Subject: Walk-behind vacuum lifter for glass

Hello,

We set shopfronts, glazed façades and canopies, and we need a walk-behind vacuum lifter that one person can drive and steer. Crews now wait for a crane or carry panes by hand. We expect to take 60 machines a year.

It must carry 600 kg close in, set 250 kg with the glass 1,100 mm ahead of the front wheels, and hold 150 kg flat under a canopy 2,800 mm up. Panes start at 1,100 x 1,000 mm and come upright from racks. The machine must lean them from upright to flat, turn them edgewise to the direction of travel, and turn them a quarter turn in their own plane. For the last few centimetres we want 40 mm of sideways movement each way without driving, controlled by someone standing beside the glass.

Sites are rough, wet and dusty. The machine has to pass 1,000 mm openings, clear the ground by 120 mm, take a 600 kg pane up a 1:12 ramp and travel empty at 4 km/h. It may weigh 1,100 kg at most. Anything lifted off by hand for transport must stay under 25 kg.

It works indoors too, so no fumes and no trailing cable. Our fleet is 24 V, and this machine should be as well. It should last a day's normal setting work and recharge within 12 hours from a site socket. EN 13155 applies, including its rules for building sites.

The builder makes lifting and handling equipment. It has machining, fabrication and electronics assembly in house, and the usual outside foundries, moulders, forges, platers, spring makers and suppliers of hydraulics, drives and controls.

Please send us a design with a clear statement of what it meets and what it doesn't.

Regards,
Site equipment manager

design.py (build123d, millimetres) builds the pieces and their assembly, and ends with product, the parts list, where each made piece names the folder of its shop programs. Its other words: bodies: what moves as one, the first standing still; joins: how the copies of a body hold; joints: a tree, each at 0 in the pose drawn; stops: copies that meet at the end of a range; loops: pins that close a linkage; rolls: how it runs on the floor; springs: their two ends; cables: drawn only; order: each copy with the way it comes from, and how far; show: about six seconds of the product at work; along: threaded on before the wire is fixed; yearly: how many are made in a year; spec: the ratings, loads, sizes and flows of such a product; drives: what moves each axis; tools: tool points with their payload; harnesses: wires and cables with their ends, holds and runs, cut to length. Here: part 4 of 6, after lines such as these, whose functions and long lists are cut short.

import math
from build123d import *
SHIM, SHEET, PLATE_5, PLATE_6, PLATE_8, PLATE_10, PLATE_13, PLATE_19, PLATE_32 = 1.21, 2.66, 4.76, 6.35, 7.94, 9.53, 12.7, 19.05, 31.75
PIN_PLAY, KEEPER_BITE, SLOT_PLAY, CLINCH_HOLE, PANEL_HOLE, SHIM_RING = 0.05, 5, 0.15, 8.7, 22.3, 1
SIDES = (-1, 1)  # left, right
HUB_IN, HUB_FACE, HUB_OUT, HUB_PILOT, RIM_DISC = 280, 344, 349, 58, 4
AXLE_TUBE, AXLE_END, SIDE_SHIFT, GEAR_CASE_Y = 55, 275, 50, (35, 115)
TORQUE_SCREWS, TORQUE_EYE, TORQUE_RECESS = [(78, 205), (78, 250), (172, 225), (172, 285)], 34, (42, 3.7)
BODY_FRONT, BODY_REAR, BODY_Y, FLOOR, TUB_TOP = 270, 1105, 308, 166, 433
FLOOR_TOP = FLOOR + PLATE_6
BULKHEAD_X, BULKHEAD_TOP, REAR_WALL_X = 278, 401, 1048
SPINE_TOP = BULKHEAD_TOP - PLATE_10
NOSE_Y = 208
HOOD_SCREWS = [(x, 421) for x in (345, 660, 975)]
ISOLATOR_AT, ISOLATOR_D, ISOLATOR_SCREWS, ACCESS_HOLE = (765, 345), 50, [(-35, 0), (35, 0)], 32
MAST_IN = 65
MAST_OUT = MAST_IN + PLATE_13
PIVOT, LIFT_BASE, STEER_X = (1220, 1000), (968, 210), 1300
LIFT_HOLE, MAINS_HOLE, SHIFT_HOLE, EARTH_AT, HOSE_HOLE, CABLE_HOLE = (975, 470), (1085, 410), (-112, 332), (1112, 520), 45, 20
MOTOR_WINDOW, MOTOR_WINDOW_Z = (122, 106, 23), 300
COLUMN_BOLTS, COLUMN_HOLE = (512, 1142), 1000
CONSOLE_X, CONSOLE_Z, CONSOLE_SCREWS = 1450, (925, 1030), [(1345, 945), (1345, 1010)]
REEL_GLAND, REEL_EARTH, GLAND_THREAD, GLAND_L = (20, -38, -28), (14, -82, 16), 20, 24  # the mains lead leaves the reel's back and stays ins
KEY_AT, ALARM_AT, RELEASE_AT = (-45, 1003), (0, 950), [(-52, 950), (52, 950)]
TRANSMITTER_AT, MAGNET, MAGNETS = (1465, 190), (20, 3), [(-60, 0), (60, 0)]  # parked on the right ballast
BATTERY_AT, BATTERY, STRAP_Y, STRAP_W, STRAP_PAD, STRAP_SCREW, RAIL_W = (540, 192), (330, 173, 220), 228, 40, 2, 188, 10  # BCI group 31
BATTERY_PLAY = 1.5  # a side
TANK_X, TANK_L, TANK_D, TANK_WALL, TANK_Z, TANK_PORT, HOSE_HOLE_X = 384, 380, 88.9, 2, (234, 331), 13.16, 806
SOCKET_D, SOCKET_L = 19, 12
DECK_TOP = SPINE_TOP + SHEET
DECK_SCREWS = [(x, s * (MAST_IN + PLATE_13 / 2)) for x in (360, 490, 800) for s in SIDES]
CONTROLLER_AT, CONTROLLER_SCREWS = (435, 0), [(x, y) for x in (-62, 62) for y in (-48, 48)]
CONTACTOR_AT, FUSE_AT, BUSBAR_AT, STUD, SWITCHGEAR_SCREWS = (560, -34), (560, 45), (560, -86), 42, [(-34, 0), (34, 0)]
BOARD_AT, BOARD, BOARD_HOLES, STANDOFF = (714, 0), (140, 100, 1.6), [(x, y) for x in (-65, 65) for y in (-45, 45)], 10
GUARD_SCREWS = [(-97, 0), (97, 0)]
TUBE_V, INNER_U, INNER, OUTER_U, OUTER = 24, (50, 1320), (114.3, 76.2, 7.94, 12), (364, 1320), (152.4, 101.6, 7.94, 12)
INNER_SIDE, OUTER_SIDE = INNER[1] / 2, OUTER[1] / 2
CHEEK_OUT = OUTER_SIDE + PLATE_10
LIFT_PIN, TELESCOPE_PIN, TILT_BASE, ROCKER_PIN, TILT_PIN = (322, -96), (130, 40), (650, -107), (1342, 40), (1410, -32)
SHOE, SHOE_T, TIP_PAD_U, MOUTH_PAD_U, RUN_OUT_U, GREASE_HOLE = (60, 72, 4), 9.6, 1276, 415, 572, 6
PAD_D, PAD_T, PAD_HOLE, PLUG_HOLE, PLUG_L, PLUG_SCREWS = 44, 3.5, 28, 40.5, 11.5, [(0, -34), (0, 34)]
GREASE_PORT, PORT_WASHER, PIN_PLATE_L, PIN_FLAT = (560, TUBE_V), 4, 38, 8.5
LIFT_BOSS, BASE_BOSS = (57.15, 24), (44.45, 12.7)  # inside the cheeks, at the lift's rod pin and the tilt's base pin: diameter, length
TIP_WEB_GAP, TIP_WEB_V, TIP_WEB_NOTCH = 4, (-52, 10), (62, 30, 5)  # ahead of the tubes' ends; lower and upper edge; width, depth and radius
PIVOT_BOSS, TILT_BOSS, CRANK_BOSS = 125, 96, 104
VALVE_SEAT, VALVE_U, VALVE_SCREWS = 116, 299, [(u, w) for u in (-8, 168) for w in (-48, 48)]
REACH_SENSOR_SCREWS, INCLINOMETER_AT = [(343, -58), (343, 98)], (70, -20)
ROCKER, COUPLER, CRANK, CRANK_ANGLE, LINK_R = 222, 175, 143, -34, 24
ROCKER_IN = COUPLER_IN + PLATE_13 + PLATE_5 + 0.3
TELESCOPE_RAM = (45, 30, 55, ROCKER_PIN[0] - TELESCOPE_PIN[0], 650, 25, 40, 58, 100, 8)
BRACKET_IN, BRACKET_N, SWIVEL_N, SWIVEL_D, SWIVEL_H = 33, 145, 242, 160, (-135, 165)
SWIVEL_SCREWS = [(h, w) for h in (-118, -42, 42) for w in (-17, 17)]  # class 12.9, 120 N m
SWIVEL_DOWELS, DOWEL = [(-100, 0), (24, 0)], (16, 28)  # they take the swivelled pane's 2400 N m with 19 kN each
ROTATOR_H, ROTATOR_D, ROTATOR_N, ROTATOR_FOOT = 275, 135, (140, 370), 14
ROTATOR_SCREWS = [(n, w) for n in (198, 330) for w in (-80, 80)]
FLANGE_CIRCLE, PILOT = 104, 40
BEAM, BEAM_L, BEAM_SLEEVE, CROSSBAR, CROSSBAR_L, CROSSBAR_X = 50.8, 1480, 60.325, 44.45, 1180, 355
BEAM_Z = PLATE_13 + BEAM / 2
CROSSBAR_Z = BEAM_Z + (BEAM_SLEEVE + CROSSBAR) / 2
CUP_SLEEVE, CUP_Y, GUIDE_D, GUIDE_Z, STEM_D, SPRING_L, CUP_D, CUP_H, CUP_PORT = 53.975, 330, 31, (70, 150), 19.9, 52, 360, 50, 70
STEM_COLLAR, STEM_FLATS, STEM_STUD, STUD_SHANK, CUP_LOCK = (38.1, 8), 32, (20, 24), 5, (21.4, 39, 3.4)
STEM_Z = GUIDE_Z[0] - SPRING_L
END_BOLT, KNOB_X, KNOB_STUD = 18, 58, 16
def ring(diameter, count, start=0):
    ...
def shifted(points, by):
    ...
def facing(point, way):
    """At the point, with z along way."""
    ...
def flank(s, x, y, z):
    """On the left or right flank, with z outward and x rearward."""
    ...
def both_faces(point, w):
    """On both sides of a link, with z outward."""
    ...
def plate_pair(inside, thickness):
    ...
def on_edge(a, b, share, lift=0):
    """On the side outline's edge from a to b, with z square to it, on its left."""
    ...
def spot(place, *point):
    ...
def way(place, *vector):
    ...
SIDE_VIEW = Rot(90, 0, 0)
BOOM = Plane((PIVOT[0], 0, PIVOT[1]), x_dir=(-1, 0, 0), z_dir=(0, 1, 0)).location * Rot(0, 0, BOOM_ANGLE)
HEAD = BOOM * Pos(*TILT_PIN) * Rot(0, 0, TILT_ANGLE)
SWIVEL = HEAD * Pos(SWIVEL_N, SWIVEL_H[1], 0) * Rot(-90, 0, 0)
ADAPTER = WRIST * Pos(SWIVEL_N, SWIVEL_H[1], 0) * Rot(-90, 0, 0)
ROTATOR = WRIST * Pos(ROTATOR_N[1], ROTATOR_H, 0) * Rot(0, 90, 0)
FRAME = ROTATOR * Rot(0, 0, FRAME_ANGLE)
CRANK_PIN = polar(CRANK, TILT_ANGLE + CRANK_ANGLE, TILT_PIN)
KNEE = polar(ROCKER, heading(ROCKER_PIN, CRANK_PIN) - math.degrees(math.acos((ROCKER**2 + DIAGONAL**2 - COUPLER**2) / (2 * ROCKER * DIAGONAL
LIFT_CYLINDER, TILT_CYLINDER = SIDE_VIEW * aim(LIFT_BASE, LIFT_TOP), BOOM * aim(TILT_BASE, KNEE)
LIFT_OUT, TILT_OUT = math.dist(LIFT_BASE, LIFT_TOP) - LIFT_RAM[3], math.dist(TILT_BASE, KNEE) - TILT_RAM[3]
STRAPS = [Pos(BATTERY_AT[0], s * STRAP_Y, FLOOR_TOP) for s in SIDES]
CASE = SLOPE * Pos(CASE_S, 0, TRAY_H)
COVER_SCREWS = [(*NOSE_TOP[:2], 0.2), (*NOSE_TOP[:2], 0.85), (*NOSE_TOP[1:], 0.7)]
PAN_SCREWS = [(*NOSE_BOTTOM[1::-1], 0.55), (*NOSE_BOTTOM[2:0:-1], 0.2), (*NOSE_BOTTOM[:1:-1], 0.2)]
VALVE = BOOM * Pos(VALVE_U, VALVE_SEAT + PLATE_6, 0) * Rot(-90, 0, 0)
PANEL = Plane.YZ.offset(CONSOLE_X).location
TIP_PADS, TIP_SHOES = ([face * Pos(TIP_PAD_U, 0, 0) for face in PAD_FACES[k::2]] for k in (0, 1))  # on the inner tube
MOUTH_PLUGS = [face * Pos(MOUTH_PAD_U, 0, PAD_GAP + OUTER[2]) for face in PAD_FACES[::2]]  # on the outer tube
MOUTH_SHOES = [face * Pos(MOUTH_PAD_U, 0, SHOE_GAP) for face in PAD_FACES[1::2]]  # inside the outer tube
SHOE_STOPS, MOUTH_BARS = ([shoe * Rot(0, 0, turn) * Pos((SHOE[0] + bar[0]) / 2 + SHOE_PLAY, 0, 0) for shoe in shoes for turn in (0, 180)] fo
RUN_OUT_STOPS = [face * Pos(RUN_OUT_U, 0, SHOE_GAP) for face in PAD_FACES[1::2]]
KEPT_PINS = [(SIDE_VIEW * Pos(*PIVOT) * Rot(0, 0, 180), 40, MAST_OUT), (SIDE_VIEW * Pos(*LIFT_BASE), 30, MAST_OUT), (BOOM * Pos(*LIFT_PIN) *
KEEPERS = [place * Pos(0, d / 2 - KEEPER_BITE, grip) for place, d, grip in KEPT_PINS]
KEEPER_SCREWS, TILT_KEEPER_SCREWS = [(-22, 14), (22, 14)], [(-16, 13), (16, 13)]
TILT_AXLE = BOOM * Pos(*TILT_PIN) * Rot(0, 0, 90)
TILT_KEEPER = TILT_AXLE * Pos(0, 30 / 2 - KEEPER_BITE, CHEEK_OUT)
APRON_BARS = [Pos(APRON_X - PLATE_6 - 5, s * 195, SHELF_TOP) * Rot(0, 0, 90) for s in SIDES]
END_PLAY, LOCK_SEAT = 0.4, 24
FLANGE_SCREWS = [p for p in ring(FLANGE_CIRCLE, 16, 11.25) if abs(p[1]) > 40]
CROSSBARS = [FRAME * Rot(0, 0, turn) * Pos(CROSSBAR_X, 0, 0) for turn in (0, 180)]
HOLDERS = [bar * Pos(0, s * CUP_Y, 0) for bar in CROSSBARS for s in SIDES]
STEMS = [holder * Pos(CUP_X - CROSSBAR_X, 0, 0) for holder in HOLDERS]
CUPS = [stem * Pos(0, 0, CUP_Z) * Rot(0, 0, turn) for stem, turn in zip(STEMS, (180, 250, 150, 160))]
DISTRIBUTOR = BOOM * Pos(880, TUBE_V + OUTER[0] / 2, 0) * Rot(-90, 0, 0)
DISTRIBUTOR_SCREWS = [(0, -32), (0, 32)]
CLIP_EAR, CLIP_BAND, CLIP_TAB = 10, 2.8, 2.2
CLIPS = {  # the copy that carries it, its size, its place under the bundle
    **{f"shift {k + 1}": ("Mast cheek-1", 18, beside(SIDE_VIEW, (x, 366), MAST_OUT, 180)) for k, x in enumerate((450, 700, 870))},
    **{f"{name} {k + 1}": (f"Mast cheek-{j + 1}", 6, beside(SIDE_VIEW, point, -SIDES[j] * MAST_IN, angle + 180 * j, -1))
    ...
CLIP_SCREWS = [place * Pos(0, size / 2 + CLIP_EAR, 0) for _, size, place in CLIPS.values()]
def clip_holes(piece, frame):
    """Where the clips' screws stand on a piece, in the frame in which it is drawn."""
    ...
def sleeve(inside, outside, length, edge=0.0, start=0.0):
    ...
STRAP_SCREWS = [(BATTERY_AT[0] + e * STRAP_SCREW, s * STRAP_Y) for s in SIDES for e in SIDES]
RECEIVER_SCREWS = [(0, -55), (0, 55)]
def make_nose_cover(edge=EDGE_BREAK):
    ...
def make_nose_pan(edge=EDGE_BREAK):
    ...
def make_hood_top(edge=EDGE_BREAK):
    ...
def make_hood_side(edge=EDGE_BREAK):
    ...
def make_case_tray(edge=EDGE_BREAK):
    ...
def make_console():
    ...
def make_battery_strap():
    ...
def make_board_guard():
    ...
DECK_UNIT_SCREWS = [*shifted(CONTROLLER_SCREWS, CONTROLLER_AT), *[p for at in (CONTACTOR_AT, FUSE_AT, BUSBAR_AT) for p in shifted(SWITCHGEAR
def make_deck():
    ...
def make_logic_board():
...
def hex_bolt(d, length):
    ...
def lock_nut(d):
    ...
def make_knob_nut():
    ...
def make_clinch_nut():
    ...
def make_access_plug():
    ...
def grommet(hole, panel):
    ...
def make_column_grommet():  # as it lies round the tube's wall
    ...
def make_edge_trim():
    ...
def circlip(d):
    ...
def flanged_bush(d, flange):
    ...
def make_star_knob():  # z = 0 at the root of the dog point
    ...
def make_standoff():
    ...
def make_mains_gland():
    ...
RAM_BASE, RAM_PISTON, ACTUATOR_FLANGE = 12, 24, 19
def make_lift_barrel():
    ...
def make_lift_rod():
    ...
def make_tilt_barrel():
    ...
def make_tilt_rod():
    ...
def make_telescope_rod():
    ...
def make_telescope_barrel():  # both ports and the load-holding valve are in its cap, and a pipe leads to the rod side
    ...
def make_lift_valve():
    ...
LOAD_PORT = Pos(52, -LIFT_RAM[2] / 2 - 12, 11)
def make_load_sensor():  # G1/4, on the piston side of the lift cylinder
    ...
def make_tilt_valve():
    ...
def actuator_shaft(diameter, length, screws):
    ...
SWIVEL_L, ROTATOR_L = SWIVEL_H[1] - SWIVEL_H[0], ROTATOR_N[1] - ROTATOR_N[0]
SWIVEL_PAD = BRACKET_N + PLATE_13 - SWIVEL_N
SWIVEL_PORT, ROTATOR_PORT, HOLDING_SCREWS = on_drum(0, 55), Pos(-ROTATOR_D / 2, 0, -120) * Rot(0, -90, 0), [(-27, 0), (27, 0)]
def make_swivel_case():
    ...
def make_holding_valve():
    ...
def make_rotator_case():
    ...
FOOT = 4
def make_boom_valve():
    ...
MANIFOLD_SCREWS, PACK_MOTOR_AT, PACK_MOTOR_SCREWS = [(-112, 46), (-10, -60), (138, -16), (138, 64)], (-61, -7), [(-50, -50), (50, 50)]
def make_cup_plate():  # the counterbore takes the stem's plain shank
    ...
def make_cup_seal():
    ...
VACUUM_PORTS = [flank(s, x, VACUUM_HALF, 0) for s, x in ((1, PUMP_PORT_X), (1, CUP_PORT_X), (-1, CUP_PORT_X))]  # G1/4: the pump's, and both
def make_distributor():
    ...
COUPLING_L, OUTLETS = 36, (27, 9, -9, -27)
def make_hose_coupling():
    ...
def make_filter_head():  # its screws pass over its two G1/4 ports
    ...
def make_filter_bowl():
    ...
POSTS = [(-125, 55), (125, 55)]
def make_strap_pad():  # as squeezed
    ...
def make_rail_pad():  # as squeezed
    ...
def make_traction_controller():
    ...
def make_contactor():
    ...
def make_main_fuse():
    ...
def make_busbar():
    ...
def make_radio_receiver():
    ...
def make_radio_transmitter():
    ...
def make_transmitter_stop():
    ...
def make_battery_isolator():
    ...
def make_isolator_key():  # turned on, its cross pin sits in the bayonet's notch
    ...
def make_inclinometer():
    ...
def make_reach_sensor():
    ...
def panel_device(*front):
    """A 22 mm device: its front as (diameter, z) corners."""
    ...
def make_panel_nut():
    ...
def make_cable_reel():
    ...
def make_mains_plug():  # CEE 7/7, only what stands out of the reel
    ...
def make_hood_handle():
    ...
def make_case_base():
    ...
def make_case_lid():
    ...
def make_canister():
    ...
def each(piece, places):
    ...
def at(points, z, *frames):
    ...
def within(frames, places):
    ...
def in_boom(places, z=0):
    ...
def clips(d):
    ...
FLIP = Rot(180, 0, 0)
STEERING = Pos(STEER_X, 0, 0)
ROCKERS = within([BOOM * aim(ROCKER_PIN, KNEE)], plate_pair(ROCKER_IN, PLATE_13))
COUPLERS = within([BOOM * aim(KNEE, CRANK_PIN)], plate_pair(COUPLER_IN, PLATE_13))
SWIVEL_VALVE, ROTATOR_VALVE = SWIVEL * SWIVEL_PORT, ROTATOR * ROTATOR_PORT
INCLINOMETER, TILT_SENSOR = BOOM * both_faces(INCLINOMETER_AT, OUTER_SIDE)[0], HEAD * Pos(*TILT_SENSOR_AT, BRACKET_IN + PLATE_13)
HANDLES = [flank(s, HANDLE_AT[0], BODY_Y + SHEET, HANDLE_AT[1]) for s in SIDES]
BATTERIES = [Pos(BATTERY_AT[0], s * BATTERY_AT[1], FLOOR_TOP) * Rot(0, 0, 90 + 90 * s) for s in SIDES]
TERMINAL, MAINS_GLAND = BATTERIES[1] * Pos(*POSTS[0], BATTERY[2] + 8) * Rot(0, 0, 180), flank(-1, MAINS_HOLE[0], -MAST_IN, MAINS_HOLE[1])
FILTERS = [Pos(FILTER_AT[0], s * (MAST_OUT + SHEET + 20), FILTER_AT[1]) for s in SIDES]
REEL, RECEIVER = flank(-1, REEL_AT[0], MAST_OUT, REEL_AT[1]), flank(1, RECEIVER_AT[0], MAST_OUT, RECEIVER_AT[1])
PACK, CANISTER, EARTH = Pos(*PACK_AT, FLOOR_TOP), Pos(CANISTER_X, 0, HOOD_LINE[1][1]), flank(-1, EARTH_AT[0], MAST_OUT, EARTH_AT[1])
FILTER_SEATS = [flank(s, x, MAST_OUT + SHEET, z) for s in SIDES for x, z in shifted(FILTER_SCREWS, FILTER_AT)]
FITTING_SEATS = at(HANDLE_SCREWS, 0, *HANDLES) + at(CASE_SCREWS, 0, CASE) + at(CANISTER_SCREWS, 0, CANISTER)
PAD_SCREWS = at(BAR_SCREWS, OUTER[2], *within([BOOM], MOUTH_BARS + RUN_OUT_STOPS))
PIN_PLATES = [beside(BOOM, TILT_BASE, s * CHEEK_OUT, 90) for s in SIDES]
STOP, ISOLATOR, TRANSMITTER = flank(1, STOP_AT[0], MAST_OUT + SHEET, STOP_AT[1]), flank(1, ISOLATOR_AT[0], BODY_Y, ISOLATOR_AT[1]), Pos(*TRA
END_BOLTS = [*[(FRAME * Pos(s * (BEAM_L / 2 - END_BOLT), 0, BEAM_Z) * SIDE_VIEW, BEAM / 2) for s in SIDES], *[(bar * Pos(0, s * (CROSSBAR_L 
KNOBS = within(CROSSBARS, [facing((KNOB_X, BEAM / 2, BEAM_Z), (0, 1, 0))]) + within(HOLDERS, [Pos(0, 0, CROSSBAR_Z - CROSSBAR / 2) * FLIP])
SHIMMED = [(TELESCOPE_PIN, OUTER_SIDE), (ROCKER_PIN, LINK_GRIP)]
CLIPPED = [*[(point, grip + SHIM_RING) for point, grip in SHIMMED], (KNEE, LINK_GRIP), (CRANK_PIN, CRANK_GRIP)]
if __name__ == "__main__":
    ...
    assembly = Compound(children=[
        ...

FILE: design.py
        *each(make_battery_strap(), STRAPS),  # Battery strap
        *each(make_strap_pad(), STRAPS),  # Strap pad
        *each(make_rail_pad(), at([(0, s * (BATTERY[1] + BATTERY_PLAY) / 2) for s in SIDES], 0, *BATTERIES)),  # Rail pad
        *each(cap_screw(6, 10), at(STRAP_SCREWS, FLOOR_TOP + SHEET)),  # Strap screw
        ISOLATOR * make_battery_isolator(),  # Battery isolator-1
        ISOLATOR * make_isolator_key(),  # Isolator key-1
        *each(button_screw(12), at(ISOLATOR_SCREWS, FOOT, ISOLATOR)),  # Isolator screw
        Pos(0, 0, SPINE_TOP) * make_deck(),  # Deck-1
        *each(cap_screw(6, 10), at(DECK_SCREWS, DECK_TOP)),  # Deck screw
        Pos(*CONTROLLER_AT, DECK_TOP) * make_traction_controller(),  # Traction controller-1
        Pos(*CONTACTOR_AT, DECK_TOP) * make_contactor(),  # Contactor-1
        Pos(*FUSE_AT, DECK_TOP) * make_main_fuse(),  # Main fuse-1
        Pos(*BUSBAR_AT, DECK_TOP) * make_busbar(),  # Negative busbar-1
        *each(cap_screw(6, 12), at(DECK_UNIT_SCREWS, DECK_TOP + FOOT)),  # Switchgear screw
        *each(make_standoff(), at(shifted(BOARD_HOLES, BOARD_AT), DECK_TOP)),  # Standoff
        Pos(*BOARD_AT, DECK_TOP + STANDOFF) * make_logic_board(),  # Logic board-1
        *each(cap_screw(3, 6), at(shifted(BOARD_HOLES, BOARD_AT), DECK_TOP + STANDOFF + BOARD[2])),  # Board screw
        Pos(*BOARD_AT, DECK_TOP) * make_board_guard(),  # Board guard-1
        *each(cap_screw(6, 10), at(shifted(GUARD_SCREWS, BOARD_AT), DECK_TOP + SHEET)),  # Guard screw
        Location() * make_console(),  # Console-1
        *each(button_screw(10), [flank(s, x, MAST_OUT + SHEET, z) for s in SIDES for x, z in CONSOLE_SCREWS]),  # Console screw
        STOP * panel_device((29.5, 11), (20, 11), (20, 18), (40, 18), (40, 34, 8), (0, 34)),  # Emergency stop button-1

        PANEL * Pos(*KEY_AT) * panel_device((29.5, 10), (20, 12), (20, 22), (0, 22)),  # Key switch-1
        PANEL * Pos(*ALARM_AT) * panel_device((29.5, 16, 6), (0, 16)),  # Alarm lamp-1
        *each(panel_device((34, 3), (34, 24), (29, 24), (29, 11), (23, 11), (23, 13), (0, 13)), at(RELEASE_AT, 0, PANEL)),  # Release button
        *each(make_panel_nut(), [STOP, *at([KEY_AT, ALARM_AT, *RELEASE_AT], 0, PANEL)]),  # Fixing nut
        *each(make_filter_head(), FILTERS),  # Filter head
        *each(make_filter_bowl(), FILTERS),  # Filter bowl
        *each(cap_screw(6, 50), within(FILTER_SEATS, [Pos(0, 0, 40)])),  # Filter screw
        REEL * make_cable_reel(),  # Cable reel-1
        REEL * Pos(27, -8, 64) * make_mains_plug(),  # Mains plug-1
        REEL * Pos(0, 0, 10) * cap_screw(8, 20),  # Reel screw-1
        EARTH * sleeve(6.4, 11, 1.5),  # Earth washer-1
        EARTH * Pos(0, 0, 1.5) * button_screw(12),  # Earth screw-1
        RECEIVER * make_radio_receiver(),  # Radio receiver-1
        *each(cap_screw(6, 12), at(RECEIVER_SCREWS, FOOT, RECEIVER)),  # Receiver screw
        TRANSMITTER * make_radio_transmitter(),  # Radio transmitter-1
        TRANSMITTER * Pos(-80, 0, 40) * make_transmitter_stop(),  # Transmitter stop-1
        *each(sleeve(0, *MAGNET, 0.2), at(MAGNETS, 0, TRANSMITTER)),  # Transmitter magnet
        LIFT_CYLINDER * make_lift_barrel(),  # Lift cylinder barrel-1
        LIFT_CYLINDER * make_lift_valve(),  # Lift holding valve-1
        LIFT_CYLINDER * LOAD_PORT * make_load_sensor(),  # Load sensor-1
        LIFT_CYLINDER * Pos(LIFT_OUT, 0, 0) * make_lift_rod(),  # Lift cylinder rod-1
        KEPT_PINS[0][0] * make_pivot_pin(),  # Pivot pin-1
        KEPT_PINS[1][0] * make_lift_base_pin(),  # Lift base pin-1
        flank(1, LIFT_BASE[0], BODY_Y, LIFT_BASE[1]) * make_access_plug(),  # Access plug-1
        KEPT_PINS[2][0] * make_lift_rod_pin(),  # Lift rod pin-1
        *each(make_keeper_plate(), KEEPERS + APRON_BARS),  # Keeper plate
        *each(hex_bolt(8, 16), at(KEEPER_SCREWS, PLATE_6, *KEEPERS, *APRON_BARS)),  # Keeper screw
        BOOM * make_inner_boom(),  # Inner boom-1
        *each(make_root_cheek(), within([BOOM], plate_pair(INNER_SIDE, PLATE_13))),  # Root cheek
        *each(make_lift_pin_boss(), in_boom(both_faces(LIFT_PIN, INNER_SIDE - LIFT_BOSS[1]))),  # Lift pin boss
        BOOM * make_pivot_boss(),  # Pivot boss-1
        *each(flanged_bush(40, 53), within([BOOM], both_faces((0, 0), PIVOT_BOSS / 2))),  # Pivot bush
        VALVE * Pos(0, 0, -PLATE_6) * make_valve_plate(),  # Valve plate-1
        VALVE * make_boom_valve(),  # Boom valve block-1
        *each(cap_screw(6, 10), at(VALVE_SCREWS, FOOT, VALVE)),  # Valve screw
        INCLINOMETER * make_inclinometer(),  # Boom angle sensor-1
        TILT_SENSOR * make_inclinometer(),  # Tilt angle sensor-1
        BOOM * Pos(0, 0, -OUTER_SIDE) * make_reach_sensor(),  # Reach encoder-1
        *each(button_screw(12), at(INCLINOMETER_SCREWS, FOOT, INCLINOMETER) + [BOOM * both_faces(p, OUTER_SIDE + FOOT)[0] for p in REACH_SENSOR_SCREWS] + at(INCLINOMETER_SCREWS, FOOT, TILT_SENSOR)),  # Sensor screw
        BOOM * Pos(*TELESCOPE_PIN) * make_telescope_barrel(),  # Telescope cylinder barrel-1
        BOOM * Pos(*TELESCOPE_PIN) * make_telescope_rod(),  # Telescope cylinder rod-1
        BOOM * Pos(*TELESCOPE_PIN) * make_telescope_pin(),  # Telescope pin-1
        BOOM * make_outer_boom(),  # Outer boom-1
        *each(make_sleeve_cheek(), within([BOOM], plate_pair(OUTER_SIDE, PLATE_10))),  # Sleeve cheek
        *each(make_base_pin_boss(), in_boom(both_faces(TILT_BASE, OUTER_SIDE - BASE_BOSS[1]))),  # Base pin boss
        *each(make_tip_cheek(), within([BOOM], plate_pair(OUTER_SIDE, PLATE_10))),  # Tip cheek
        BOOM * Pos(OUTER_U[1] + TIP_WEB_GAP, 0, 0) * Rot(0, 90, 0) * make_tip_web(),  # Tip web-1
        *each(make_wear_pad(), in_boom(TIP_PADS, SHIM_RING)),  # Wear pad
        *each(make_wear_plug(), in_boom(MOUTH_PLUGS, -SHIM_RING - PLUG_L)),  # Wear plug
        *each(sleeve(PAD_HOLE, 40, SHIM_RING), in_boom(TIP_PADS) + in_boom(MOUTH_PLUGS, -SHIM_RING)),  # Pad shim
        *each(make_plug_cover(), in_boom(MOUTH_PLUGS)),  # Plug cover
        *each(hex_bolt(8, 12), at(PLUG_SCREWS, PLATE_5, *in_boom(MOUTH_PLUGS)) + at([(PIN_PLATE_L, 0)], PLATE_5, *PIN_PLATES)),  # Cover screw
        *each(make_wear_shoe(), in_boom(TIP_SHOES, SHIM) + in_boom(MOUTH_SHOES, -SHIM - SHOE_T)),  # Wear shoe
        *each(make_tip_shim(), in_boom(TIP_SHOES)),  # Tip shim
        *each(make_mouth_shim(), in_boom(MOUTH_SHOES, -SHIM)),  # Mouth shim
        *each(make_shoe_stop(), in_boom(SHOE_STOPS)),  # Shoe stop
        *each(make_mouth_bar(), in_boom(MOUTH_BARS, -PLATE_8)),  # Mouth bar
        *each(make_run_out_stop(), in_boom(RUN_OUT_STOPS, -PLATE_8)),  # Run-out stop
        *each(sleeve(8.4, 13, 0.8), PAD_SCREWS),  # Pad lock washer
        *each(cap_screw(8, 16), within(PAD_SCREWS, [Pos(0, 0, 0.8)])),  # Pad screw
        *each(sleeve(17, 40, PORT_WASHER), in_boom(both_faces(GREASE_PORT, CHEEK_OUT))),  # Grease port washer
        *each(hex_bolt(16, 20), in_boom(both_faces(GREASE_PORT, CHEEK_OUT), PORT_WASHER)),  # Grease port screw
        TILT_CYLINDER * make_tilt_barrel(),  # Tilt cylinder barrel-1
        TILT_CYLINDER * make_tilt_valve(),  # Tilt holding valve-1
        TILT_CYLINDER * Pos(TILT_OUT, 0, 0) * make_tilt_rod(),  # Tilt cylinder rod-1
        BOOM * Pos(*TILT_BASE) * make_tilt_base_pin(),  # Tilt base pin-1
        *each(make_pin_plate(), PIN_PLATES),  # Pin plate
        BOOM * Pos(*ROCKER_PIN) * make_link_pin(),  # Link pin-1
        BOOM * Pos(*ROCKER_PIN) * facing((LOCK_SEAT, 0, 0), (1, 0, 0)) * cap_screw(8, 16),  # Link pin screw-1
        BOOM * Pos(*KNEE) * make_knee_pin(),  # Knee pin-1
        BOOM * Pos(*CRANK_PIN) * make_crank_pin(),  # Crank pin-1
        TILT_AXLE * make_tilt_pin(),  # Tilt pin-1
        TILT_KEEPER * make_tilt_keeper(),  # Tilt keeper-1
        *each(button_screw(12), at(TILT_KEEPER_SCREWS, PLATE_5, TILT_KEEPER)),  # Tilt keeper screw
        *each(circlip(25), [BOOM * face for point, grip in CLIPPED for face in both_faces(point, grip + END_PLAY)]),  # Circlip
        *each(sleeve(25, 35, SHIM_RING), [BOOM * face for point, grip in SHIMMED for face in both_faces(point, grip)]),  # Pin shim
        *each(make_rocker_washer(), in_boom(both_faces(ROCKER_PIN, CHEEK_OUT) + both_faces(ROCKER_PIN, CHEEK_OUT + PLATE_5) + both_faces(KNEE, ROCKER_IN - PLATE_5))),  # Rocker washer
        *each(make_rocker(), ROCKERS),  # Rocker
        *each(make_coupler(), COUPLERS),  # Coupler
        *each(sleeve(25, 28, 12), at([(0, 0), (ROCKER, 0)], 0.35, *ROCKERS) + at([(0, 0), (COUPLER, 0)], 0.35, *COUPLERS)),  # Link bush
        *each(make_head_cheek(), within([HEAD], plate_pair(BRACKET_IN, PLATE_13))),  # Head cheek
        HEAD * Plane.YZ.offset(BRACKET_N).location * make_head_base(),  # Head base-1
        HEAD * make_tilt_boss(),  # Tilt boss-1
        BOOM * Pos(*CRANK_PIN) * make_crank_boss(),  # Crank boss-1
        *each(flanged_bush(30, 42), within([HEAD], both_faces((0, 0), TILT_BOSS / 2))),  # Tilt bush
        SWIVEL * make_swivel_case(),  # Swivel actuator case-1
        SWIVEL_VALVE * make_holding_valve(),  # Swivel holding valve-1
        ADAPTER * actuator_shaft(SWIVEL_D, SWIVEL_L, ring(FLANGE_CIRCLE, 8, 22.5)),  # Swivel actuator shaft-1
        *each(cap_screw(12, 30), [HEAD * facing((BRACKET_N, h, w), (-1, 0, 0)) for h, w in SWIVEL_SCREWS]),  # Swivel screw
        *each(sleeve(0, *DOWEL, 1), [HEAD * facing((BRACKET_N, h, w), (1, 0, 0)) for h, w in SWIVEL_DOWELS]),  # Swivel dowel
        ADAPTER * make_wrist_adapter(),  # Wrist adapter-1
        *each(cap_screw(12, 35), at(ring(FLANGE_CIRCLE, 8, 22.5), PLATE_19, ADAPTER)),  # Adapter screw
        ROTATOR * make_rotator_case(),  # Rotation actuator case-1
        ROTATOR_VALVE * make_holding_valve(),  # Rotation holding valve-1
        *each(cap_screw(6, 40), at(HOLDING_SCREWS, 30, SWIVEL_VALVE, ROTATOR_VALVE)),  # Holding valve screw
        FRAME * actuator_shaft(ROTATOR_D, ROTATOR_L, FLANGE_SCREWS),  # Rotation actuator shaft-1
        *each(cap_screw(12, 30), at(shifted(ROTATOR_SCREWS, (-SWIVEL_N, 0)), PLATE_19 + ROTATOR_FOOT, ADAPTER)),  # Rotator screw
        FRAME * make_frame_flange(),  # Frame flange-1
        *each(cap_screw(12, 30), at(FLANGE_SCREWS, PLATE_13, FRAME)),  # Flange screw
        *each(make_hub_collar(), [FRAME * Pos(0, 0, PLATE_13) * Rot(0, 0, 90 * s - COLLAR_ARC / 2) for s in SIDES]),  # Hub collar
        FRAME * Pos(0, 0, BEAM_Z) * make_main_beam(),  # Main beam-1
        *each(make_crossbar(), within(CROSSBARS, [Pos(0, 0, CROSSBAR_Z)])),  # Crossbar
        *each(make_beam_sleeve(), within(CROSSBARS, [Pos(0, 0, BEAM_Z)])),  # Beam sleeve
        *each(make_gusset(), within(within(CROSSBARS, [Pos(0, 0, BEAM_Z) * Plane.YZ.location]), plate_pair(CROSSBAR / 2, PLATE_5))),  # Gusset
        *each(make_cup_sleeve(), within(HOLDERS, [Pos(0, 0, CROSSBAR_Z)])),  # Cup sleeve
        *each(make_stem_guide(), within(STEMS, [Pos(0, 0, GUIDE_Z[0])])),  # Stem guide
        *each(make_knob_nut(), within(KNOBS, [Pos(0, 0, (BEAM_SLEEVE - BEAM) / 2)])),  # Knob nut
        *each(make_star_knob(), KNOBS),  # Star knob
        *each(make_beam_spacer(), [place * Pos(0, 0, BEAM_TUBE[2] - half) for place, half in END_BOLTS[:2]]),  # Beam spacer
        *each(make_crossbar_spacer(), [place * Pos(0, 0, CROSSBAR_TUBE[2] - half) for place, half in END_BOLTS[2:]]),  # Crossbar spacer
        *each(hex_bolt(8, 65), [place * Pos(0, 0, half) for place, half in END_BOLTS]),  # End bolt
        *each(lock_nut(8), [place * FLIP * Pos(0, 0, half) for place, half in END_BOLTS]),  # End nut
        *each(make_cup_stem(), within(STEMS, [Pos(0, 0, STEM_Z)])),  # Cup stem
        *each(make_cup_spring(), within(STEMS, [Pos(0, 0, GUIDE_Z[1]), Pos(0, 0, STEM_Z)])),  # Cup spring
        *each(make_stop_sleeve(), within(STEMS, [Pos(0, 0, STEM_Z)])),  # Stop sleeve
        *each(sleeve(17, 30, 3), within(STEMS, [Pos(0, 0, STEM_Z - 3)])),  # Stem washer
        *each(lock_nut(16), within(STEMS, [Pos(0, 0, STEM_Z - 3) * FLIP])),  # Stem nut
        *each(sleeve(*CUP_LOCK), within(CUPS, [Pos(0, 0, -CUP_LOCK[2])])),  # Cup lock washer
        *each(make_cup_plate(), CUPS),  # Cup plate
        *each(make_cup_seal(), CUPS),  # Suction cup
        *clips(6),  # P-clip 6
        *clips(8),  # P-clip 8
        *clips(18),  # P-clip 18
        *clips(20),  # P-clip 20
        *clips(25),  # P-clip 25
        *clips(35),  # P-clip 35
        *clips(48),  # P-clip 48
        *each(cap_screw(6, 10), within(CLIP_SCREWS, [Pos(0, 0, CLIP_TAB)])),  # Clip screw
        DISTRIBUTOR * make_distributor(),  # Vacuum distributor-1
        *each(make_hose_coupling(), [DISTRIBUTOR * facing((20, y, 16), (1, 0, 0)) for y in OUTLETS]),  # Hose coupling
        *each(cap_screw(6, 35), at(DISTRIBUTOR_SCREWS, 28, DISTRIBUTOR)),  # Distributor screw
        Location() * make_nose_pan(),  # Nose pan-1
        Location() * make_nose_cover(),  # Nose cover-1
        *each(button_screw(10), [on_edge(*screw, SHEET) * Pos(0, s * (NOSE_Y - PLATE_13 / 2), 0) for screw in COVER_SCREWS + PAN_SCREWS for s in SIDES]),  # Nose screw
        Location() * make_hood_top(),  # Hood top-1
        *each(make_hood_side(), within([SIDE_VIEW], plate_pair(BODY_Y, SHEET)[::-1])),  # Hood side
        *each(button_screw(10), [flank(s, x, BODY_Y + SHEET, z) for s in SIDES for x, z in HOOD_SCREWS]),  # Hood screw
        *each(make_hood_handle(), HANDLES),  # Hood handle
        CASE * make_case_tray(),  # Case tray-1
        CASE * make_case_base(),  # Document case-1
        CASE * Pos(0, 0, 22) * make_case_lid(),  # Document case lid-1
        CANISTER * make_canister(),  # Manual canister-1
        *each(button_screw(12), within(FITTING_SEATS, [Pos(0, 0, FOOT)])),  # Fitting screw
        *each(make_clinch_nut(), within(FITTING_SEATS + FILTER_SEATS + at(DECK_UNIT_SCREWS + shifted(GUARD_SCREWS, BOARD_AT), DECK_TOP), [Pos(0, 0, -SHEET) * FLIP])),  # Clinch nut
        *each(grommet(HOSE_HOLE, PLATE_13), [flank(s, x, MAST_IN, z) for s, (x, z) in ((-1, LIFT_HOLE), (-1, (HOSE_HOLE_X, TANK_Z[1])), *[(1, (HOSE_HOLE_X, z)) for z in TANK_Z])]),  # Hose grommet
        MAINS_GLAND * make_mains_gland(),  # Mains gland-1
        Plane.YZ.location * Pos(*SHIFT_HOLE, BULKHEAD_X) * grommet(HOSE_HOLE, PLATE_10),  # Bulkhead grommet-1
        Plane.YZ.location * Pos(0, MOTOR_WINDOW_Z, BULKHEAD_X) * make_edge_trim(),  # Edge trim-1
        STEERING * Pos(0, 0, COLUMN_HOLE) * make_column_grommet(),  # Column grommet-1
    ])


def n(name, first=1, last=None):
    """Names of copies: n("Pin") is the first, n("Pin", 4) the first four, n("Pin", 3, 4) the third and fourth."""
    return [f"{name}-{k}" for k in (range(first, last + 1) if last else range(1, first + 1))]


def one(*names):
    return [f"{name}-1" for name in names]


def share(k, *lots):
    """The k-th share of each lot, which is a name, or (name, copies in a share)."""
    return [copy for lot in lots for name, count in [(lot, 1) if isinstance(lot, str) else lot] for copy in n(name, k * count + 1, (k + 1) * count)]


def made(material, finish, *names):
    return {name: {"folder": name.lower().replace(" ", "_").replace("-", "_"), "material": material, "finish": finish} for name in names}


def unit(name, material, finish, grams, *threads):
    return {"bought": name, "material": material, "finish": finish, "grams": grams, **({"threads": list(threads)} if threads else {})}


def thread(d, start, end, male=False, pitch=None):
    return {"male": male, "d": d, "pitch": pitch or {3: 0.5, 6: 1, 8: 1.25, 10: 1.5, 12: 1.75, TANK_PORT: 1.337, 16: 2, 20: 2.5, 22: 1.5, 40: 1.5}[d], "from": list(start), "to": list(end)}


def port_threads(place):
    return [thread(6, spot(place, *point), spot(place, *point, -13)) for point in HOLDING_SCREWS]


def joined(how, first, *others):
    return [[first, other, how] for other in others]


def paired(how, firsts, seconds):
    return [[a, b, how] for a, b in zip(firsts, seconds)]


def hinge(name, on, moves, place, span=None, **more):
    return {"name": name, "type": "hinge", "on": on, "moves": moves, "at": spot(place, 0, 0), "axis": way(place, 0, 0, 1), **({"range": span} if span else {}), **more}


def slide(name, on, moves, place, span, **more):
    return {"name": name, "type": "slide", "on": on, "moves": moves, "at": spot(place, 0, 0), "axis": way(place, 1, 0, 0), "range": span, **more}


def put(copies, side=None, travel=80):
    return {"put": [copies] if isinstance(copies, str) else copies, **({"from": list(side), "travel": travel} if side else {})}


def in_turn(side, travel, *lots):
    return [put(lot, side, travel) for lot in lots]


def aside(name, side, travel, first, *steps):
    return [{"group": name, "steps": [put(first), *steps]}, put("@" + name, side, travel)]


def times(vector, length):
    return [length * v for v in vector]


S235, S355, DC01, ALLOY, C45, ACETAL = "mild steel S235", "structural steel S355", "steel DC01", "alloy steel 42CrMo4", "steel C45", "acetal (POM)"
ORANGE, GREY, BLACK, ZINC, ALU, PLASTIC = "#f47a20 paint", "#4a5266 paint", "black paint", "zinc steel", "aluminium", "black plastic"
UP, DOWN, FORE, AFT, LEFT, RIGHT = (0, 0, 1), (0, 0, -1), (-1, 0, 0), (1, 0, 0), (0, -1, 0), (0, 1, 0)
HANDS = [(0, "left", LEFT), (1, "right", RIGHT)]
U, V, N, H, PANE = way(BOOM, 1, 0), way(BOOM, 0, 1), way(HEAD, 1, 0), way(HEAD, 0, 1), way(FRAME, 0, 0, 1)
PANEL_THREAD = thread(22, (0, 0, 0), (0, 0, -13), True)

TRANSAXLE = "differential transaxle gearbox 50:1 for 2000 kg on the axle, 40 mm shafts, with permanent-magnet motor 24 V 1200 W (60 A, 200 A for a minute), encoder and spring brake 10 N m"
LIFT_UNIT = "hydraulic cylinder 70/35 x 367, 210 bar, greased bush in the base eye, spherical bearing GE 35 in the rod eye, with load-holding valve and emergency lowering screw"
TILT_UNIT = "hydraulic cylinder 60/30 x 363, 210 bar, greased bushes in both eyes, with load-holding valve"
TELESCOPE_UNIT, SHIFT_UNIT = "hydraulic cylinder 45/30 x 650, 210 bar, with load-holding valve", "hydraulic cylinder 32/20 x 100, 210 bar"
SWIVEL_UNIT = "hydraulic helical rotary actuator, 180 degrees, 2800 N m at 210 bar, bearings for 5000 N m, with load-holding valve and CAN shaft encoder"
ROTATOR_UNIT = "hydraulic helical rotary actuator, 360 degrees, 620 N m at 210 bar, bearings for 2300 N m, with load-holding valve"
PACK_UNIT = "hydraulic power pack 24 V 1500 W, 210 bar, 3 l/min, 5 l tank, with start relay, two proportional CAN valve sections with hand overrides, and a hand pump for the lift"
TILLER_UNIT, CUP_UNIT = "tiller head 24 V with CAN throttle, horn and belly button", "vacuum suction cup 360 mm, EPDM on aluminium plate, 150 kg at -0.6 bar"
FRONT_UNIT, REAR_UNIT = "wheel 16x6.50-8, foam-filled 10-ply turf tyre, five-bolt rim, 1050 kg at 5 km/h", "wheel 13x5.00-6, foam-filled 8-ply turf tyre, hub for 6205, 470 kg at 5 km/h"
FILTER_UNIT, CASE_UNIT, TAPER_UNIT = "vacuum filter and water trap G1/4 with gauge", "document case A4, weatherproof", "taper roller bearing 30208, 40 x 80 x 19.75"
ISOLATOR_UNIT, DISTRIBUTOR_UNIT = "battery isolator 24 V 250 A with key, M8 studs, IP65", "vacuum manifold for two circuits, each G1/4 to two quick couplings"
TRANSMITTER_UNIT = "hand-held radio remote control with 14 keys, stop and charge gauge"
CLIP_SIZES = [size for _, size, _ in CLIPS.values()]
CLIP_COPIES = {key: f"P-clip {size}-{CLIP_SIZES[:k + 1].count(size)}" for k, (key, size) in enumerate(zip(CLIPS, CLIP_SIZES))}


def clipped_to(*hosts):
    """The clips on these pieces and their screws, each with the way it comes from."""
    return {copy: way(place, 0, 0, 1) for k, (key, (host, _, place)) in enumerate(CLIPS.items()) if host.startswith(hosts) for copy in (CLIP_COPIES[key], f"Clip screw-{k + 1}")}


def fit_clips(*hosts):
    return [put(copy, side, 20) for copy, side in clipped_to(*hosts).items()]


PIECES = {
    **made(S235, ORANGE, "Tub", "Rear wall", "Mast web", "Ballast apron", "Nose tie", "Battery rail"),
    **made(S355, ORANGE, "Bulkhead", "Nose side", "Mast cheek", "Mast top", "Shelf", "Ballast arm", "Ballast peg", "Upper ear", "Lower ear", "Tub doubler", "Steering stop", "Shift lug", "Torque plate"),
    **made(DC01, ORANGE, "Nose pan", "Nose cover", "Hood top", "Hood side", "Case tray"),
    **made(DC01, BLACK, "Console"),
    **made(DC01, ZINC, "Battery strap", "Deck", "Board guard", "Tip shim", "Mouth shim"),
    **made(S235, BLACK, "Tank tube", "Tank end"),
    **made(S235, ZINC, "Ballast plate", "Keeper plate", "Bearing spacer", "Tiller spacer", "Beam spacer", "Crossbar spacer", "Stop sleeve", "Hub collar", "Gusset", "Plug cover", "Pin plate", "Tilt keeper"),
    **made(S235, GREY, "Tiller boss", "Tiller arm", "Valve plate"),
    **made(S355, GREY, "Inner boom", "Root cheek", "Pivot boss", "Outer boom", "Sleeve cheek", "Tip cheek", "Tip web", "Shoe stop", "Lift pin boss", "Base pin boss"),
    **made(S355, ZINC, "Mouth bar", "Run-out stop", "Steering column", "Kingpin", "Steering post", "Rear axle", "Steering housing", "Slide housing", "Rocker", "Coupler", "Head cheek", "Head base", "Tilt boss", "Crank boss", "Wrist adapter",
           "Frame flange", "Main beam", "Crossbar", "Beam sleeve", "Cup sleeve", "Stem guide"),
    **made(C45, ZINC, "Wheel hub", "Stabiliser arm"),
    **made(S355, "chrome", "Axle sleeve"),
    **made(ALLOY, ZINC, "Pivot pin", "Lift base pin", "Lift rod pin", "Telescope pin", "Tilt base pin", "Tilt pin", "Link pin", "Knee pin", "Crank pin", "Cup stem", "Torque rod"),
    **made("phosphor bronze", "bronze", "Torque bush"),
    **made(ACETAL, "white plastic", "Stabiliser roller"),
    **made(ACETAL, PLASTIC, "Wear pad", "Wear plug", "Wear shoe", "Column bush", "Rocker washer"),
    **made("stainless steel 304", "stainless steel", "Cup spring"),
    **made("FR4", "green", "Logic board"),
    **{name: {"bought": size} for size, names in {  # screws in tapped steel are set with medium thread lock
        "ISO4762 M3x6": ["Board screw"],
        "ISO4762 M6x10": ["Tank screw", "Unit screw", "Strap screw", "Deck screw", "Guard screw", "Valve screw", "Clip screw"],
        "ISO4762 M6x12": ["Receiver screw", "Switchgear screw"], "ISO4762 M6x20": ["Pack motor screw"], "ISO4762 M6x35": ["Distributor screw"], "ISO4762 M6x40": ["Holding valve screw"], "ISO4762 M6x45": ["Manifold screw"], "ISO4762 M6x50": ["Filter screw"],
        "ISO4762 M8x20": ["Reel screw"], "ISO4762 M8x30": ["Steering screw"],
        "ISO4762 M8x16": ["Pad screw", "Link pin screw", "Terminal screw"], "ISO4762 M10x25": ["Slide screw"], "ISO4762 M10x30": ["Torque plate screw"], "ISO4762 M10x55": ["Column bolt"], "ISO4762 M10x80": ["Tiller bolt"],
        "ISO4762 M12x30": ["Torque rod screw", "Swivel screw", "Rotator screw", "Flange screw"], "ISO4762 M12x35": ["Adapter screw"],
        "ISO7380 M6x10": ["Console screw", "Nose screw", "Hood screw"], "ISO7380 M6x12": ["Sensor screw", "Fitting screw", "Earth screw", "Isolator screw", "Tilt keeper screw"],
        "ISO4017 M8x12": ["Cover screw"], "ISO4017 M8x16": ["Keeper screw"], "ISO4017 M8x65": ["End bolt"], "ISO4017 M12x20": ["Wheel bolt"], "ISO4017 M12x25": ["Axle bolt"], "ISO4017 M16x20": ["Grease port screw"], "ISO4017 M16x90": ["Stabiliser bolt"],
        "ISO7040 M8": ["End nut"], "ISO7040 M10": ["Column nut", "Tiller nut"], "ISO7040 M12": ["Shift nut"], "ISO7040 M16": ["Stem nut", "Stabiliser nut"], "ISO7040 M20": ["Hub nut"],
        "ISO7089 M12": ["Ballast washer"], "ISO7089 M16": ["Stem washer"], "ISO4032 M10": ["Knob nut"], "ISO2338 16x28": ["Swivel dowel"], "CLINCH M6": ["Clinch nut"], "MAGNET 20x3": ["Transmitter magnet"],
        "BEARING 6205": ["Wheel bearing inner ring", "Wheel bearing outer ring"]}.items() for name in names},
    "Circlip": {**unit("external circlip 25 x 1.2, DIN 471", "spring steel", "blackened spring steel", 1.8), "flexible": True},
    "Bush circlip": {**unit("external circlip 34 x 1.5, DIN 471", "spring steel", "blackened spring steel", 3.8), "flexible": True},
    "Stabiliser stop": unit("slotted spring pin ISO 8752 8 x 60, heavy duty, 42.76 kN", "spring steel", "oiled spring steel", 13.5),
    "Pad shim": unit("shim ring 28 x 40 x 1, DIN 988", "steel", "steel", 5),
    "Torque rod shim": unit("shim ring 13 x 24 x 1", "steel", "steel", 2.5),
    "Pin shim": unit("shim ring 25 x 35 x 1, DIN 988", "steel", "steel", 3.7),
    "Cup lock washer": unit("wedge lock washer pair for M20, 21.4 x 39 x 3.4", "steel", ZINC, 21),
    "Grease port washer": unit("heavy washer 17 x 40 x 4", "steel", ZINC, 32),
    "Hub washer": unit("heavy washer 21 x 50 x 6, DIN 6340", "steel", ZINC, 76),
    "Grease nipple": unit("grease nipple M6, DIN 71412 A, straight", ZINC, ZINC, 3.1, thread(6, (0, 0, -5.5), (0, 0, 0), True)),
    "Pad lock washer": unit("ribbed lock washer 8.4 x 13 x 0.8", "spring steel", ZINC, 0.5),
    "Earth washer": unit("toothed lock washer DIN 6798 for M6", "spring steel", ZINC, 0.4),
    "Ballast bolt": unit("hexagon bolt DIN 931 M12x220, 8.8", "steel", ZINC, 210, thread(12, (0, 0, -171), (0, 0, -220), True)),
    **{name: {**unit(size, "rubber EPDM", "black rubber", grams), "flexible": True} for name, size, grams in (
        ("Hose grommet", "rubber grommet for a 45 mm hole, 45 x 40, 12.7 mm panel", 9), ("Bulkhead grommet", "rubber grommet for a 45 mm hole, 45 x 40, 9.5 mm panel", 8),
        ("Column grommet", "rubber grommet for a 20 mm hole, 20 x 16, 4 mm panel", 2),
        ("Edge trim", "rubber grommet strip for 10 mm plate, 415 long", 30), ("Access plug", "blind rubber grommet for a 32 mm hole, 6.4 mm panel", 7))},
    "Tank socket": unit("weld socket G1/4, 19 x 12", S235, BLACK, 15, thread(TANK_PORT, (0, 0, 0), (0, 0, -SOCKET_L))),
    "Load sensor": unit("pressure sensor 250 bar, G1/4, 24 V, CAN", "stainless steel 304", "stainless steel", 70, thread(TANK_PORT, (0, 0, 0), (0, 0, -SOCKET_L), True)),

    "Lock pin": unit("detent pin 10 x 65 with knob", "steel", PLASTIC, 80),
    "Roller screw": unit("shoulder screw ISO 7379 16 x 50, M12", "steel", ZINC, 125, thread(12, (0, 0, 0), (0, 0, -18), True)),
    "Shift screw": unit("shoulder screw ISO 7379 16 x 40, M12", "steel", ZINC, 110, thread(12, (0, 0, 0), (0, 0, -18), True)),
    "Transaxle case": unit(TRANSAXLE, "steel", ALU, 16000, *[thread(10, (x, GEAR_CASE_Y[1], z), (x, GEAR_CASE_Y[1] - 22, z)) for x, z in TORQUE_SCREWS]),
    "Traction motor": unit(TRANSAXLE, "steel", BLACK, 12000),
    "Half shaft": unit(TRANSAXLE, "steel", "steel", 2500, thread(20, (0, 0, HUB_OUT - 2), (0, 0, HUB_OUT + 34), True)),
    "Slide bush": unit("bronze bush 65 x 75 x 30", "bronze", "bronze", 285),
    "Slide wiper": unit("press-in wiper seal 65 x 75 x 5", "rubber NBR", "black rubber", 12),
    "Link bush": unit("wrapped composite bush 25 x 28 x 12", "steel with bronze and PTFE lining", "tin-plated steel", 11),
    "Pivot bush": unit("flanged composite bush 40 x 44 x 26", "steel with bronze and PTFE lining", "tin-plated steel", 62),
    "Tilt bush": unit("flanged composite bush 30 x 34 x 26", "steel with bronze and PTFE lining", "tin-plated steel", 46),
    "Hub key": unit("round-ended key 12 x 8 x 50, DIN 6885", C45, "steel", 36),
    "Front rim": unit(FRONT_UNIT, "steel", "#b9c3cf paint", 4200),
    "Front tyre": unit(FRONT_UNIT, "rubber NR", "black rubber", 12200),
    "Rear rim": unit(REAR_UNIT, "steel", "#b9c3cf paint", 2600),
    "Rear tyre": unit(REAR_UNIT, "rubber NR", "black rubber", 6600),
    "Taper bearing outer ring": unit(TAPER_UNIT, "bearing steel 100Cr6", "ground steel", 139),
    "Taper bearing inner ring": unit(TAPER_UNIT, "bearing steel 100Cr6", "ground steel", 281),
    "Lower seal": unit("shaft seal 50 x 80 x 8", "rubber NBR", "black rubber", 45),
    "Upper seal": unit("shaft seal 38 x 80 x 8", "rubber NBR", "black rubber", 55),
    "Tab washer": unit("tab washer MB 8, DIN 5406", "steel", "steel", 12),
    "Kingpin nut": unit("bearing nut KM 8, M40x1.5", "steel", "steel", 85, thread(40, (0, 0, 0), (0, 0, 9))),
    "Dust cap": unit("pressed steel hub cap for a 52 mm bore", "steel", ZINC, 40),
    "Axle washer": unit("heavy washer 13 x 32 x 4", "steel", ZINC, 21),
    "Tiller head": unit(TILLER_UNIT, "PA6-GF30", "#4a5266 plastic", 1700),
    "Tiller grips": unit(TILLER_UNIT, "PA6-GF30", PLASTIC, 900),
    "Throttle": unit(TILLER_UNIT, "PA6-GF30", "#f08a24 plastic", 50),
    "Tank plug": unit("screw plug G1/4 with seal", "brass", "brass", 25, thread(TANK_PORT, (0, 0, 0), (0, 0, -SOCKET_L), True)),
    "Vacuum valve": unit("bistable vacuum solenoid valve 3/2 G1/4, two coils 24 V 8 W, with a contact that is closed while it vents, check valve and tank switch that closes at -0.72 and opens at -0.67 bar", ALU, ALU, 380,
                         thread(TANK_PORT, (0, 0, 0), (-SOCKET_L, 0, 0), True), *[thread(TANK_PORT, spot(place, 0, 0), spot(place, 0, 0, -SOCKET_L)) for place in VACUUM_PORTS]),
    "Vacuum alarm switch": unit("vacuum pressure switch G1/4, 24 V, with lead, closes at -0.63 and opens at -0.6 bar", "brass", "brass", 60, thread(TANK_PORT, (0, 0, 0), (0, 0, -9), True)),
    "Push-in fitting": unit("push-in fitting G1/4 for 10 mm hose", "brass", "chrome", 20, thread(TANK_PORT, (0, 0, 0), (0, 0, -9), True)),
    "Mains gland": unit("conduit gland M20x1.5 with cord grip, IP68", "PA6", PLASTIC, 14, thread(GLAND_THREAD, (0, 0, 0), (0, 0, -PLATE_13), True, 1.5)),
    "Vacuum pump": unit("diaphragm vacuum pump 24 V 50 W, 28 l/min, to -0.85 bar", ALU, ALU, 1300),
    "Oil tank": unit(PACK_UNIT, "steel", BLACK, 8500, *[thread(6, (*p, 140), (*p, 124)) for p in MANIFOLD_SCREWS]),
    "Power pack manifold": unit(PACK_UNIT, ALU, ALU, 4500, *[thread(6, (*p, 172), (*p, 157)) for p in shifted(PACK_MOTOR_SCREWS, PACK_MOTOR_AT)]),
    "Power pack motor": unit(PACK_UNIT, "steel", BLACK, 7500),
    "Charger": unit("battery charger 110-240 V, 24 V 12 A, sealed IP66, with fixed leads, drive-inhibit contact, mains fuse and thermal cut-out", ALU, ALU, 2200),
    "Battery": unit("AGM lead battery 12 V 115 Ah, group 31", "PP", "dark grey plastic", 33000, thread(8, (*POSTS[0], BATTERY[2] + 8), (*POSTS[0], BATTERY[2] - 6))),
    "Terminal fuse": unit("insulated fuse holder for an M8 battery post, with fuses 200 A and 15 A", "PBT-GF30", "red plastic", 130),
    "Strap pad": unit("self-adhesive sponge rubber tape 40 x 3, 710 long", "rubber EPDM", "black rubber", 28),
    "Rail pad": unit("self-adhesive sponge rubber tape 9 x 3, 240 long", "rubber EPDM", "black rubber", 2),
    "Battery isolator": unit(ISOLATOR_UNIT, "PA6-GF30", PLASTIC, 220),
    "Isolator key": unit(ISOLATOR_UNIT, "PA6-GF30", "red plastic", 15),
    "Traction controller": unit("traction motor controller 24 V, 70 A without end and 200 A for a minute, CAN", ALU, PLASTIC, 900),
    "Contactor": unit("main contactor 24 V 200 A", "PBT-GF30", PLASTIC, 300),
    "Main fuse": unit("fuse block with slow strip fuse 150 A, a blade fuse 15 A fed from its inlet stud, and a negative rail", "PBT-GF30", PLASTIC, 90),
    "Standoff": unit("male-female hexagon standoff M3 x 10 + 6, brass", "brass", "brass", 2, thread(3, (0, 0, 0), (0, 0, -6), True), thread(3, (0, 0, STANDOFF), (0, 0, STANDOFF - 7))),
    "Emergency stop button": unit("mushroom emergency stop, 22 mm mounting, 1 NC, 10 A", "PA6", "red plastic", 60, PANEL_THREAD),
    "Key switch": unit("key-operated on/off switch, 22 mm mounting, 10 A", "PA6", "chrome", 70, PANEL_THREAD),
    "Alarm lamp": unit("signal lamp 22 mm with buzzer, LED, 24 V", "PC", "red plastic", 25, PANEL_THREAD),
    "Release button": unit("push button 22 mm, 1 NO, sunk in a guard collar, IP67", "PA6", "yellow plastic", 20, PANEL_THREAD),
    "Fixing nut": unit("fixing nut M22x1.5 for panel devices", "PA6", PLASTIC, 2, thread(22, (0, 0, -SHEET), (0, 0, -SHEET - 6))),
    "Filter head": unit(FILTER_UNIT, ALU, ALU, 220),
    "Filter bowl": unit(FILTER_UNIT, "PC", "clear", 45),
    "Cable reel": unit("spring cable reel with 4 m mains lead and CEE 7/7 plug, 230 V", "PP", "#2b3140 plastic", 900),
    "Mains plug": unit("spring cable reel with 4 m mains lead and CEE 7/7 plug, 230 V", "PA6", "#1f3f94 plastic", 30),
    "Radio receiver": unit("radio remote control receiver 24 V, CAN, with lead and two-channel stop relay 6 A that opens on stop or loss of signal", "PC", PLASTIC, 220),
    "Radio transmitter": unit(TRANSMITTER_UNIT, "PA6", PLASTIC, 450),
    "Transmitter stop": unit(TRANSMITTER_UNIT, "PA6", "red plastic", 6),
    **{name: unit("inclination encoder 24 V, CAN", "PBT-GF30", PLASTIC, 90) for name in ("Boom angle sensor", "Tilt angle sensor")},
    "Reach encoder": unit("draw-wire encoder 1 m, 24 V, CAN", ALU, ALU, 750),
    "Boom valve block": unit("proportional hydraulic valve block, inlet, four 32 mm sections with hand overrides and end plate, G1/4 unions, 100 bar port relief for the telescope's push, 24 V, CAN", ALU, ALU, 4800),
    "Shift cylinder barrel": unit(SHIFT_UNIT, "steel", GREY, 900),
    "Shift cylinder rod": unit(SHIFT_UNIT, "steel, hard chromed", "chrome", 550),
    "Lift cylinder barrel": unit(LIFT_UNIT, "steel", GREY, 8800),
    "Lift holding valve": unit(LIFT_UNIT, "steel", ZINC, 1600, thread(TANK_PORT, spot(LOAD_PORT, 0, 0), spot(LOAD_PORT, 0, 0, -SOCKET_L - 2))),
    "Lift cylinder rod": unit(LIFT_UNIT, "steel, hard chromed", "chrome", 5500),
    "Telescope cylinder barrel": unit(TELESCOPE_UNIT, "steel", GREY, 9600),
    "Telescope cylinder rod": unit(TELESCOPE_UNIT, "steel, hard chromed", "chrome", 7000, thread(8, (TELESCOPE_RAM[3] + LOCK_SEAT, 0, 0), (TELESCOPE_RAM[3] + TELESCOPE_RAM[5] / 2, 0, 0))),
    "Tilt cylinder barrel": unit(TILT_UNIT, "steel", GREY, 5500),
    "Tilt holding valve": unit(TILT_UNIT, "steel", ZINC, 2200),
    "Tilt cylinder rod": unit(TILT_UNIT, "steel, hard chromed", "chrome", 3600),
    "Swivel actuator case": unit(SWIVEL_UNIT, "steel", GREY, 21000, *port_threads(SWIVEL_PORT), *[thread(6, spot(screw, 0, 0), spot(screw, 0, 0, -10)) for screw in clip_holes("Swivel", SWIVEL)],
                                 *[thread(12, (SWIVEL_PAD, w, h - SWIVEL_H[1]), (SWIVEL_PAD + 21, w, h - SWIVEL_H[1])) for h, w in SWIVEL_SCREWS]),
    "Swivel holding valve": unit(SWIVEL_UNIT, ALU, ALU, 450),
    "Swivel actuator shaft": unit(SWIVEL_UNIT, "steel", "steel", 11000, *[thread(12, (*p, 0), (*p, -ACTUATOR_FLANGE)) for p in ring(FLANGE_CIRCLE, 8, 22.5)]),
    "Rotation actuator case": unit(ROTATOR_UNIT, "steel", GREY, 13000, *port_threads(ROTATOR_PORT)),
    "Rotation holding valve": unit(ROTATOR_UNIT, ALU, ALU, 450),
    "Rotation actuator shaft": unit(ROTATOR_UNIT, "steel", "steel", 6500, *[thread(12, (*p, 0), (*p, -ACTUATOR_FLANGE)) for p in FLANGE_SCREWS]),
    "Star knob": unit("star knob 40, M10x16 stud with dog point, DIN 6336", "PA6 with steel stud", PLASTIC, 35, thread(10, (0, 0, 0), (0, 0, KNOB_STUD), True)),
    "Cup plate": unit(CUP_UNIT, ALU, ALU, 2000, thread(STEM_STUD[0], (0, 0, STUD_SHANK + 1), (0, 0, STEM_STUD[1] + 4))),
    "Suction cup": unit(CUP_UNIT, "rubber EPDM", "black rubber", 850),
    "Vacuum distributor": unit(DISTRIBUTOR_UNIT, ALU, "black paint", 240),
    "Hose coupling": unit(DISTRIBUTOR_UNIT, "brass", "chrome", 30),
    "Negative busbar": unit("busbar 250 A with three M8 studs", "PBT-GF30", PLASTIC, 60),
    **{f"P-clip {d}": unit(f"rubber-lined hose clip {d} mm for an M6 screw", "steel with rubber lining", "black rubber", 8 + d // 2) for d in sorted(set(CLIP_SIZES))},
    "Column plug": unit("end plug for 38 mm tube", "LDPE", PLASTIC, 6),
    "Hood handle": unit("recessed pull handle 134 x 66", "PA6", PLASTIC, 60),
    "Document case": unit(CASE_UNIT, "PP", "#30343c plastic", 450),
    "Document case lid": unit(CASE_UNIT, "PP", "#30343c plastic", 550),
    "Manual canister": unit("manual canister 90 x 300 with screw cap", "HDPE", PLASTIC, 420),
}

BODIES = {
    "chassis": n("Tub"),
    "axle": [*one("Transaxle case", "Traction motor", "Shift cylinder rod", "Torque plate", "Torque bush", "Bush circlip"), *n("Axle sleeve", 2), *n("Torque plate screw", 4), *share(1, ("Shift lug", 2), "Shift screw", "Shift nut")],
    **{f"{hand} wheel": share(k, "Half shaft", "Hub key", "Wheel hub", "Hub washer", "Hub nut", "Front rim", "Front tyre", ("Wheel bolt", 5)) for k, hand, _ in HANDS},
    "steering": [*one("Kingpin", "Tab washer", "Kingpin nut", "Steering post", "Rear axle", "Steering column", "Column bolt", "Column nut", "Column plug", "Column grommet", "Tiller boss", "Tiller arm", "Tiller spacer", "Tiller head", "Tiller grips"), *n("Wheel bearing inner ring", 4),
                 *[copy for k in (0, 1) for copy in share(k, "Taper bearing inner ring", "Bearing spacer", "Axle washer", "Axle bolt", "Throttle", "Tiller bolt", "Tiller nut")]],
    **{f"{hand} rear wheel": share(k, "Rear rim", "Rear tyre", "Dust cap", ("Wheel bearing outer ring", 2)) for k, hand, _ in HANDS},
    **{f"{hand} stabiliser": share(k, "Stabiliser arm", "Roller screw") for k, hand, _ in HANDS},
    **{f"{hand} roller": share(k, "Stabiliser roller") for k, hand, _ in HANDS},
    **{f"{hand} lock": share(k, "Lock pin") for k, hand, _ in HANDS},
    "lift barrel": one("Lift cylinder barrel", "Lift holding valve", "Load sensor"),
    "lift rod": n("Lift cylinder rod"),
    "boom": [*one("Inner boom", "Pivot boss", "Valve plate", "Boom valve block", "Boom angle sensor", "Reach encoder", "Telescope cylinder barrel", "Telescope pin", "Lift rod pin"), "Keeper plate-3", *n("Keeper screw", 5, 6),
             *n("Root cheek", 2), *n("Pivot bush", 2), *n("Valve screw", 4), *n("Sensor screw", 4), *n("Wear pad", 2), *n("Wear shoe", 2), *n("Circlip", 2),
             *n("Pad shim", 2), *n("Tip shim", 2), *n("Shoe stop", 4), *n("Lift pin boss", 2), *n("Pin shim", 2), *clipped_to("Root cheek", "Valve plate")],
